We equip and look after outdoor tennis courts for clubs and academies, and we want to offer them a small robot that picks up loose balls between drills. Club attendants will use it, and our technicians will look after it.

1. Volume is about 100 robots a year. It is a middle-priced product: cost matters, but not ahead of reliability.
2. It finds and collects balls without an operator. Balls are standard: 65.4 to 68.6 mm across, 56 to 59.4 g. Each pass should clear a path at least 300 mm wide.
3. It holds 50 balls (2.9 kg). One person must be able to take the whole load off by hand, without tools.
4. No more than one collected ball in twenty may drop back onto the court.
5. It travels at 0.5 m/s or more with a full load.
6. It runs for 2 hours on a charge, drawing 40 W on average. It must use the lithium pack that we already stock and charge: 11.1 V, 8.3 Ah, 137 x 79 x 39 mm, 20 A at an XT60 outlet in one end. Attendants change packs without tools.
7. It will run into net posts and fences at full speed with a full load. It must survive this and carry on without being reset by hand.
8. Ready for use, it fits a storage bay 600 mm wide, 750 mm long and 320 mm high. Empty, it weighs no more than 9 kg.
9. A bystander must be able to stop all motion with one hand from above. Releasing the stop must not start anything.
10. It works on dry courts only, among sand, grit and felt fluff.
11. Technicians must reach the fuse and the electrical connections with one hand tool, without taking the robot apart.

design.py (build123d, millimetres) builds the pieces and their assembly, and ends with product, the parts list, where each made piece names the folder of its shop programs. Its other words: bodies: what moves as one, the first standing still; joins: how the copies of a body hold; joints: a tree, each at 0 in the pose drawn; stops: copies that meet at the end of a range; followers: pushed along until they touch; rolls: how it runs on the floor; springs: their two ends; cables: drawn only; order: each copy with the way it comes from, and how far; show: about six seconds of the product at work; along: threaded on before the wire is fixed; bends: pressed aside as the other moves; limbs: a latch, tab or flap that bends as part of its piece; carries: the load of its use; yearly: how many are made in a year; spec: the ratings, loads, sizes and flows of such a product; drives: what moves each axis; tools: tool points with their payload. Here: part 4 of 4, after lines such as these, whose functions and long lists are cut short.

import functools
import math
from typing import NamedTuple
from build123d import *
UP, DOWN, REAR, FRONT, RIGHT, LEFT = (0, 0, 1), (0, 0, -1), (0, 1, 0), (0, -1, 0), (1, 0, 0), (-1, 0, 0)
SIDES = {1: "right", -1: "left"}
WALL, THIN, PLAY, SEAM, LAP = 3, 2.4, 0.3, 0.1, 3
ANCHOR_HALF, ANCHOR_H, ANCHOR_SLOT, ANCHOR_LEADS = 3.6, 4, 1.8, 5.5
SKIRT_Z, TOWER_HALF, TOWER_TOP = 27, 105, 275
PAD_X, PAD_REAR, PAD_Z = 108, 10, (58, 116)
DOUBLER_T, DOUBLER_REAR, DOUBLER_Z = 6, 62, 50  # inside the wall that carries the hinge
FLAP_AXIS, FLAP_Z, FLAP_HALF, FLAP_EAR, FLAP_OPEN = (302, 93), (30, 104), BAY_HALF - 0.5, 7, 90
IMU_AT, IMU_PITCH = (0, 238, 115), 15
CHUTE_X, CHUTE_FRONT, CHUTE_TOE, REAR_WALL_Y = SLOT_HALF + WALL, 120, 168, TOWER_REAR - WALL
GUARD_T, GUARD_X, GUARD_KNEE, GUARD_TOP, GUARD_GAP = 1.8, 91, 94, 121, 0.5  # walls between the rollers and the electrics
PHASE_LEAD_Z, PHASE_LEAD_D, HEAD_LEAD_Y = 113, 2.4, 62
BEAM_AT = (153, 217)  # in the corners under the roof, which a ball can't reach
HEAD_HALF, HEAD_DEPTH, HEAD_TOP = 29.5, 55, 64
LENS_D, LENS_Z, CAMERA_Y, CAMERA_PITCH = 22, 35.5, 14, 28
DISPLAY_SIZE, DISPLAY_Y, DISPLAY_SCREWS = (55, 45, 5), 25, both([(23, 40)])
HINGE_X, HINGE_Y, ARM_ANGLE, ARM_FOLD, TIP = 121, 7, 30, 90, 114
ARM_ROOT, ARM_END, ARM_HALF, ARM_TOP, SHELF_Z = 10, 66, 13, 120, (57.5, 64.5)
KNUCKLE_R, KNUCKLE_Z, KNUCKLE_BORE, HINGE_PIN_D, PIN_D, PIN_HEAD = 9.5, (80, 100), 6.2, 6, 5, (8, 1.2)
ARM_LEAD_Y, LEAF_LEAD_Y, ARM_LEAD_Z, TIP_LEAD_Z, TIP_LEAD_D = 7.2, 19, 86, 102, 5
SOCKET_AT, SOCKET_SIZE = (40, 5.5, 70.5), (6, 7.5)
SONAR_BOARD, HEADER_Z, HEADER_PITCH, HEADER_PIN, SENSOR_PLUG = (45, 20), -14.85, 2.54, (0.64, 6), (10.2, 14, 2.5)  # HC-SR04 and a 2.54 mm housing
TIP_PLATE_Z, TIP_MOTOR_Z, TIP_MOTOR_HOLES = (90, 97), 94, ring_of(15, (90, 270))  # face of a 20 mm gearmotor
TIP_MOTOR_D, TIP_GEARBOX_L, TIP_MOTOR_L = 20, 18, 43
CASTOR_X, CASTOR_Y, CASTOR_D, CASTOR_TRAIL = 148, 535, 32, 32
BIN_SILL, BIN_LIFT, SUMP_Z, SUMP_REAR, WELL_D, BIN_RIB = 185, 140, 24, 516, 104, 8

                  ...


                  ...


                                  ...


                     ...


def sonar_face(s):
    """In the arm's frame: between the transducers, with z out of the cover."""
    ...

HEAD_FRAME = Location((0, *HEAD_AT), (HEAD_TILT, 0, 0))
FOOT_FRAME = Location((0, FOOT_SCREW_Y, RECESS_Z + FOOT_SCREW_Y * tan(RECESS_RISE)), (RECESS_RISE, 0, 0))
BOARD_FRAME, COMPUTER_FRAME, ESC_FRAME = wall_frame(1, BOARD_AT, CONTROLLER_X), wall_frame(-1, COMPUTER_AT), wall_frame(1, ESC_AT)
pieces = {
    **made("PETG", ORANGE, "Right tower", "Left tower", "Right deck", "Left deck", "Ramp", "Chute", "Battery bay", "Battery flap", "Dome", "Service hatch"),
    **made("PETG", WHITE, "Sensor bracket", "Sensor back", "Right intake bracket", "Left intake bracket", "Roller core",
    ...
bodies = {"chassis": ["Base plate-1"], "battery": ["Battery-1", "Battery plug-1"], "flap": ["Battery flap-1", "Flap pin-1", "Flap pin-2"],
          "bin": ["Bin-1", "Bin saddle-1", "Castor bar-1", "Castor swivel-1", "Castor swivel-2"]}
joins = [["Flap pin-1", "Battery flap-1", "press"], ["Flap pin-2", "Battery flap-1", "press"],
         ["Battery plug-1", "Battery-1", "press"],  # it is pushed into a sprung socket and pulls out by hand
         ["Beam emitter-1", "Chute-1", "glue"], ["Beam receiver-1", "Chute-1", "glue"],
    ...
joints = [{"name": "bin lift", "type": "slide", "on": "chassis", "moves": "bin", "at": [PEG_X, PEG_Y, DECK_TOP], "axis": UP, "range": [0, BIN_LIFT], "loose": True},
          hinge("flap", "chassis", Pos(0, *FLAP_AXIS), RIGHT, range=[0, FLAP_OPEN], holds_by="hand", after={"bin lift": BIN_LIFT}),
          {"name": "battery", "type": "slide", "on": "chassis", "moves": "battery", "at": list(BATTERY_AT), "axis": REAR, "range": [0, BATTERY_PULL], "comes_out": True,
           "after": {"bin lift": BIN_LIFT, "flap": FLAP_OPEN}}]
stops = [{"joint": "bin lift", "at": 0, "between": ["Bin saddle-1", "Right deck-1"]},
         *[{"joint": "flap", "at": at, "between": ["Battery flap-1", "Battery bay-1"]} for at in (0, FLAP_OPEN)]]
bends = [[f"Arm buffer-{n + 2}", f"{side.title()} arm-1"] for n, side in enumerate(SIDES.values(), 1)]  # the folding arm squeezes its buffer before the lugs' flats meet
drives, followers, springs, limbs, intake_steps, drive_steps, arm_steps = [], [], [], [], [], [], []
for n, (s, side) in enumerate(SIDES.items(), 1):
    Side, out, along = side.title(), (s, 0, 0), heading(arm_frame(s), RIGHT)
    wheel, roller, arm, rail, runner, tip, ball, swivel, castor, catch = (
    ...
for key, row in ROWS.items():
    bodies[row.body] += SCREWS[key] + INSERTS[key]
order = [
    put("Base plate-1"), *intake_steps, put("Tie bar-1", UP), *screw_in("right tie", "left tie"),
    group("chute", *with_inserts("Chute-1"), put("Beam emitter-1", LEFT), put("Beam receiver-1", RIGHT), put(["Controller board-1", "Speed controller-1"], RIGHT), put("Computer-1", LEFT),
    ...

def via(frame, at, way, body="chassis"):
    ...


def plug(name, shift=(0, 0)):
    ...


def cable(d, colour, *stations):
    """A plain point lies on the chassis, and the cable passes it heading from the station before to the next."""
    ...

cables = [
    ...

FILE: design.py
    cable(3.5, "black", plug("computer"), (70, 150, 254), (54, 143, 261), (0, 141, 259), (-42, 141, 259), (-80, 142, 240), (-80, 166, 186), via(COMPUTER_FRAME, (-24.5, 10, 10), DOWN)),
    cable(2.4, "grey", plug("inertial"), (72, 186, 222), (72, 186, 170), (64, 198, 140), (48, 222, 135), (14, 227, 135), via(Pos(IMU_AT), (0, -11, 7), DOWN)),
    cable(2, "black", plug("emitter"), (76, 164, 252), (72, 142, 260), (50, 136, 259), (0, 135, 258), (-42, 135, 257.5), (-53, 146, 232), via(wall_frame(-1, BEAM_AT, CHUTE_X), (0, 0, 3), DOWN)),

    cable(2, "black", plug("receiver"), (66, 182, 253), (57, 176, 259), via(Location(), (49.5, 168, 248), DOWN), via(Location(), (50, BEAM_AT[0] + 1, 225), DOWN), via(wall_frame(1, BEAM_AT, CHUTE_X), (0, 0, 3), DOWN)),
    cable(3, "black", via(HEAD_FRAME, (-2, 17.3, LENS_Z - 15), DOWN), via(FOOT_FRAME, (-2, 2.5, 13), DOWN), via(FOOT_FRAME, (-2, 2, -5), DOWN), (-3, 46, 100), via(Location(), (-3, HEAD_LEAD_Y, GUARD_TOP - 2), UP),
          (-24, 82, 146), (-70, 108, 200), (-82, 146, 222), (-68, 163, 224), via(COMPUTER_FRAME, (-1, 44, 12), FRONT)),
    cable(2.4, "grey", via(HEAD_FRAME, (4, 20.4, HEAD_TOP - DISPLAY_SIZE[2]), DOWN), via(HEAD_FRAME, (3, 20.4, 22), DOWN), via(FOOT_FRAME, (2, 2.8, 13), DOWN), via(FOOT_FRAME, (2, 2, -5), DOWN),
          (2, 46, 100), via(Location(), (2, HEAD_LEAD_Y, GUARD_TOP - 2), UP), (-16, 84, 138), (-70, 108, 156), (-82, 162, 150), via(COMPUTER_FRAME, (-24.5, -20, 10), DOWN)),
]
for s, side in SIDES.items():
    arm = f"{side} arm"
    def on_arm(x, y, z, way=RIGHT): return via(arm_frame(s), (x, s * y, z), way, arm)
    for d, colour, k in ((2.4, "grey", -1), (1.4, "black", 0.1), (1.4, "red", 1)):
        z, pin, high, lug = ARM_LEAD_Z - 1.8 * k, SOCKET_AT[2] + (-1.25 if colour == "red" else 1.25), TIP_LEAD_Z + 1.8 * k - 1, (7 if colour == "red" else -7) * s
        across = [(72, 112, 190), (72, 68, 176)] if s > 0 else [(68, 116, 208), (50, 100, 180), (0, 95, 163), (-54, 76, 164)]
        to_sensor = [on_arm(26, ARM_LEAD_Y, z - 3, (1, -0.2 * s, -0.3)), on_arm(46, 6, 83), on_arm(55, -1, 76, (0, -0.7 * s, -0.7)), on_arm(47, -6, 68.5, LEFT),  # slack to plug it in before the board is seated
                     via(arm_frame(s) * sonar_face(s), (0, -SONAR_BOARD[1] / 2 - SENSOR_PLUG[1], HEADER_Z), REAR, arm)]
        to_socket = [on_arm(26 - k, ARM_LEAD_Y, z - 6, (0.5, -0.2 * s, -1)), on_arm(SOCKET_AT[0] - 4, SOCKET_AT[1], pin)]
        cables.append(cable(d, colour, plug(f"{side} arm", (0, -6 * k)), *[(x, y, h - 2 * k) for x, y, h in (*across, (s * 86, 38, 164))],
                            *[via(anchor_frame(s), (x, 1.9 * k, ANCHOR_LEADS), RIGHT) for x in (-5, 5)], via(anchor_frame(s), (38, 1.9 * k, 22), RIGHT),  # this bow takes up the fold
                            via(Location(), (s * (TOWER_HALF - WALL - DOUBLER_T), LEAF_LEAD_Y, z), (s, 0, 0)), via(Location(), (s * (PAD_X + 4), LEAF_LEAD_Y + 0.5, z), (s, 0, 0)),
                            on_arm(ARM_ROOT + 2, KNUCKLE_R + 2, z), *(to_socket if k > 0 else to_sensor)))
        if k > 0:
            cables.append(cable(d, colour, on_arm(SOCKET_AT[0] + 10, SOCKET_AT[1], pin), on_arm(57 + 2.5 * k, ARM_LEAD_Y + 1, 80, UP), on_arm(53 - 2 * k, ARM_LEAD_Y + 1, 96, UP),
                                on_arm(ARM_END - 8, ARM_LEAD_Y, high), on_arm(TIP - 26, ARM_LEAD_Y, high),
                                on_arm(TIP - 15 - 2 * k, ARM_LEAD_Y, TIP_LEAD_Z + 10, UP), via(tip_frame(s), (-14, lug, TIP_MOTOR_Z + TIP_MOTOR_L - 6), UP, arm),
                                *[via(tip_frame(s), (x, lug, TIP_MOTOR_Z + TIP_MOTOR_L + 1.8), RIGHT, arm) for x in (-6.5, -1.4)]))


def collecting(distance, seconds, right=0, left=0):
    """It drives on with rollers and tip wheels running; a post may push an arm back, and its spring returns it."""
    turning = {"roller": 6 * distance, "tip wheel": 3 * distance, "castor swivel": -90, "castor wheel": round(math.degrees(2 * distance / CASTOR_D))}
    return {"move": {"roll": distance, "right arm": right, "left arm": left, **{f"{side} {joint}": angle for side in SIDES.values() for joint, angle in turning.items()}},
            "seconds": seconds, "steady": True}


product = {
    "name": "Tennis ball picker robot", "yearly": 100,
    "pieces": pieces, "bodies": bodies, "joins": joins, "joints": joints, "stops": stops, "bends": bends, "limbs": limbs, "followers": followers, "springs": springs,
    "drives": drives, "cables": cables, "order": order,
    "rolls": {"along": FRONT, "wheels": [["right wheel", "Tyre-1"], ["left wheel", "Tyre-2"]]},
    "tools": [{"on": "Bin-1", "at": [0, 410, SUMP_Z + THIN], "payload_kg": 2.9}],
    "carries": [{"on": ["Bin-1"], "newtons": 29}],  # fifty balls
    "show": [collecting(80, 0.8), collecting(200, 1), collecting(300, 0.9, right=50), collecting(400, 0.9, left=50), collecting(480, 0.8),
             {"move": {"bin lift": BIN_LIFT}, "seconds": 1}, {"move": {"flap": FLAP_OPEN}, "seconds": 0.6}, {"move": {"battery": 35}, "seconds": 0.5}],
    "spec": {"size": [532, None, TOWER_TOP], "grams": 7600,
             "volts": 11.1, "watts": 40, "run_hours": 2, "use": "outdoor"},  # on dry courts only: it has no seals
}
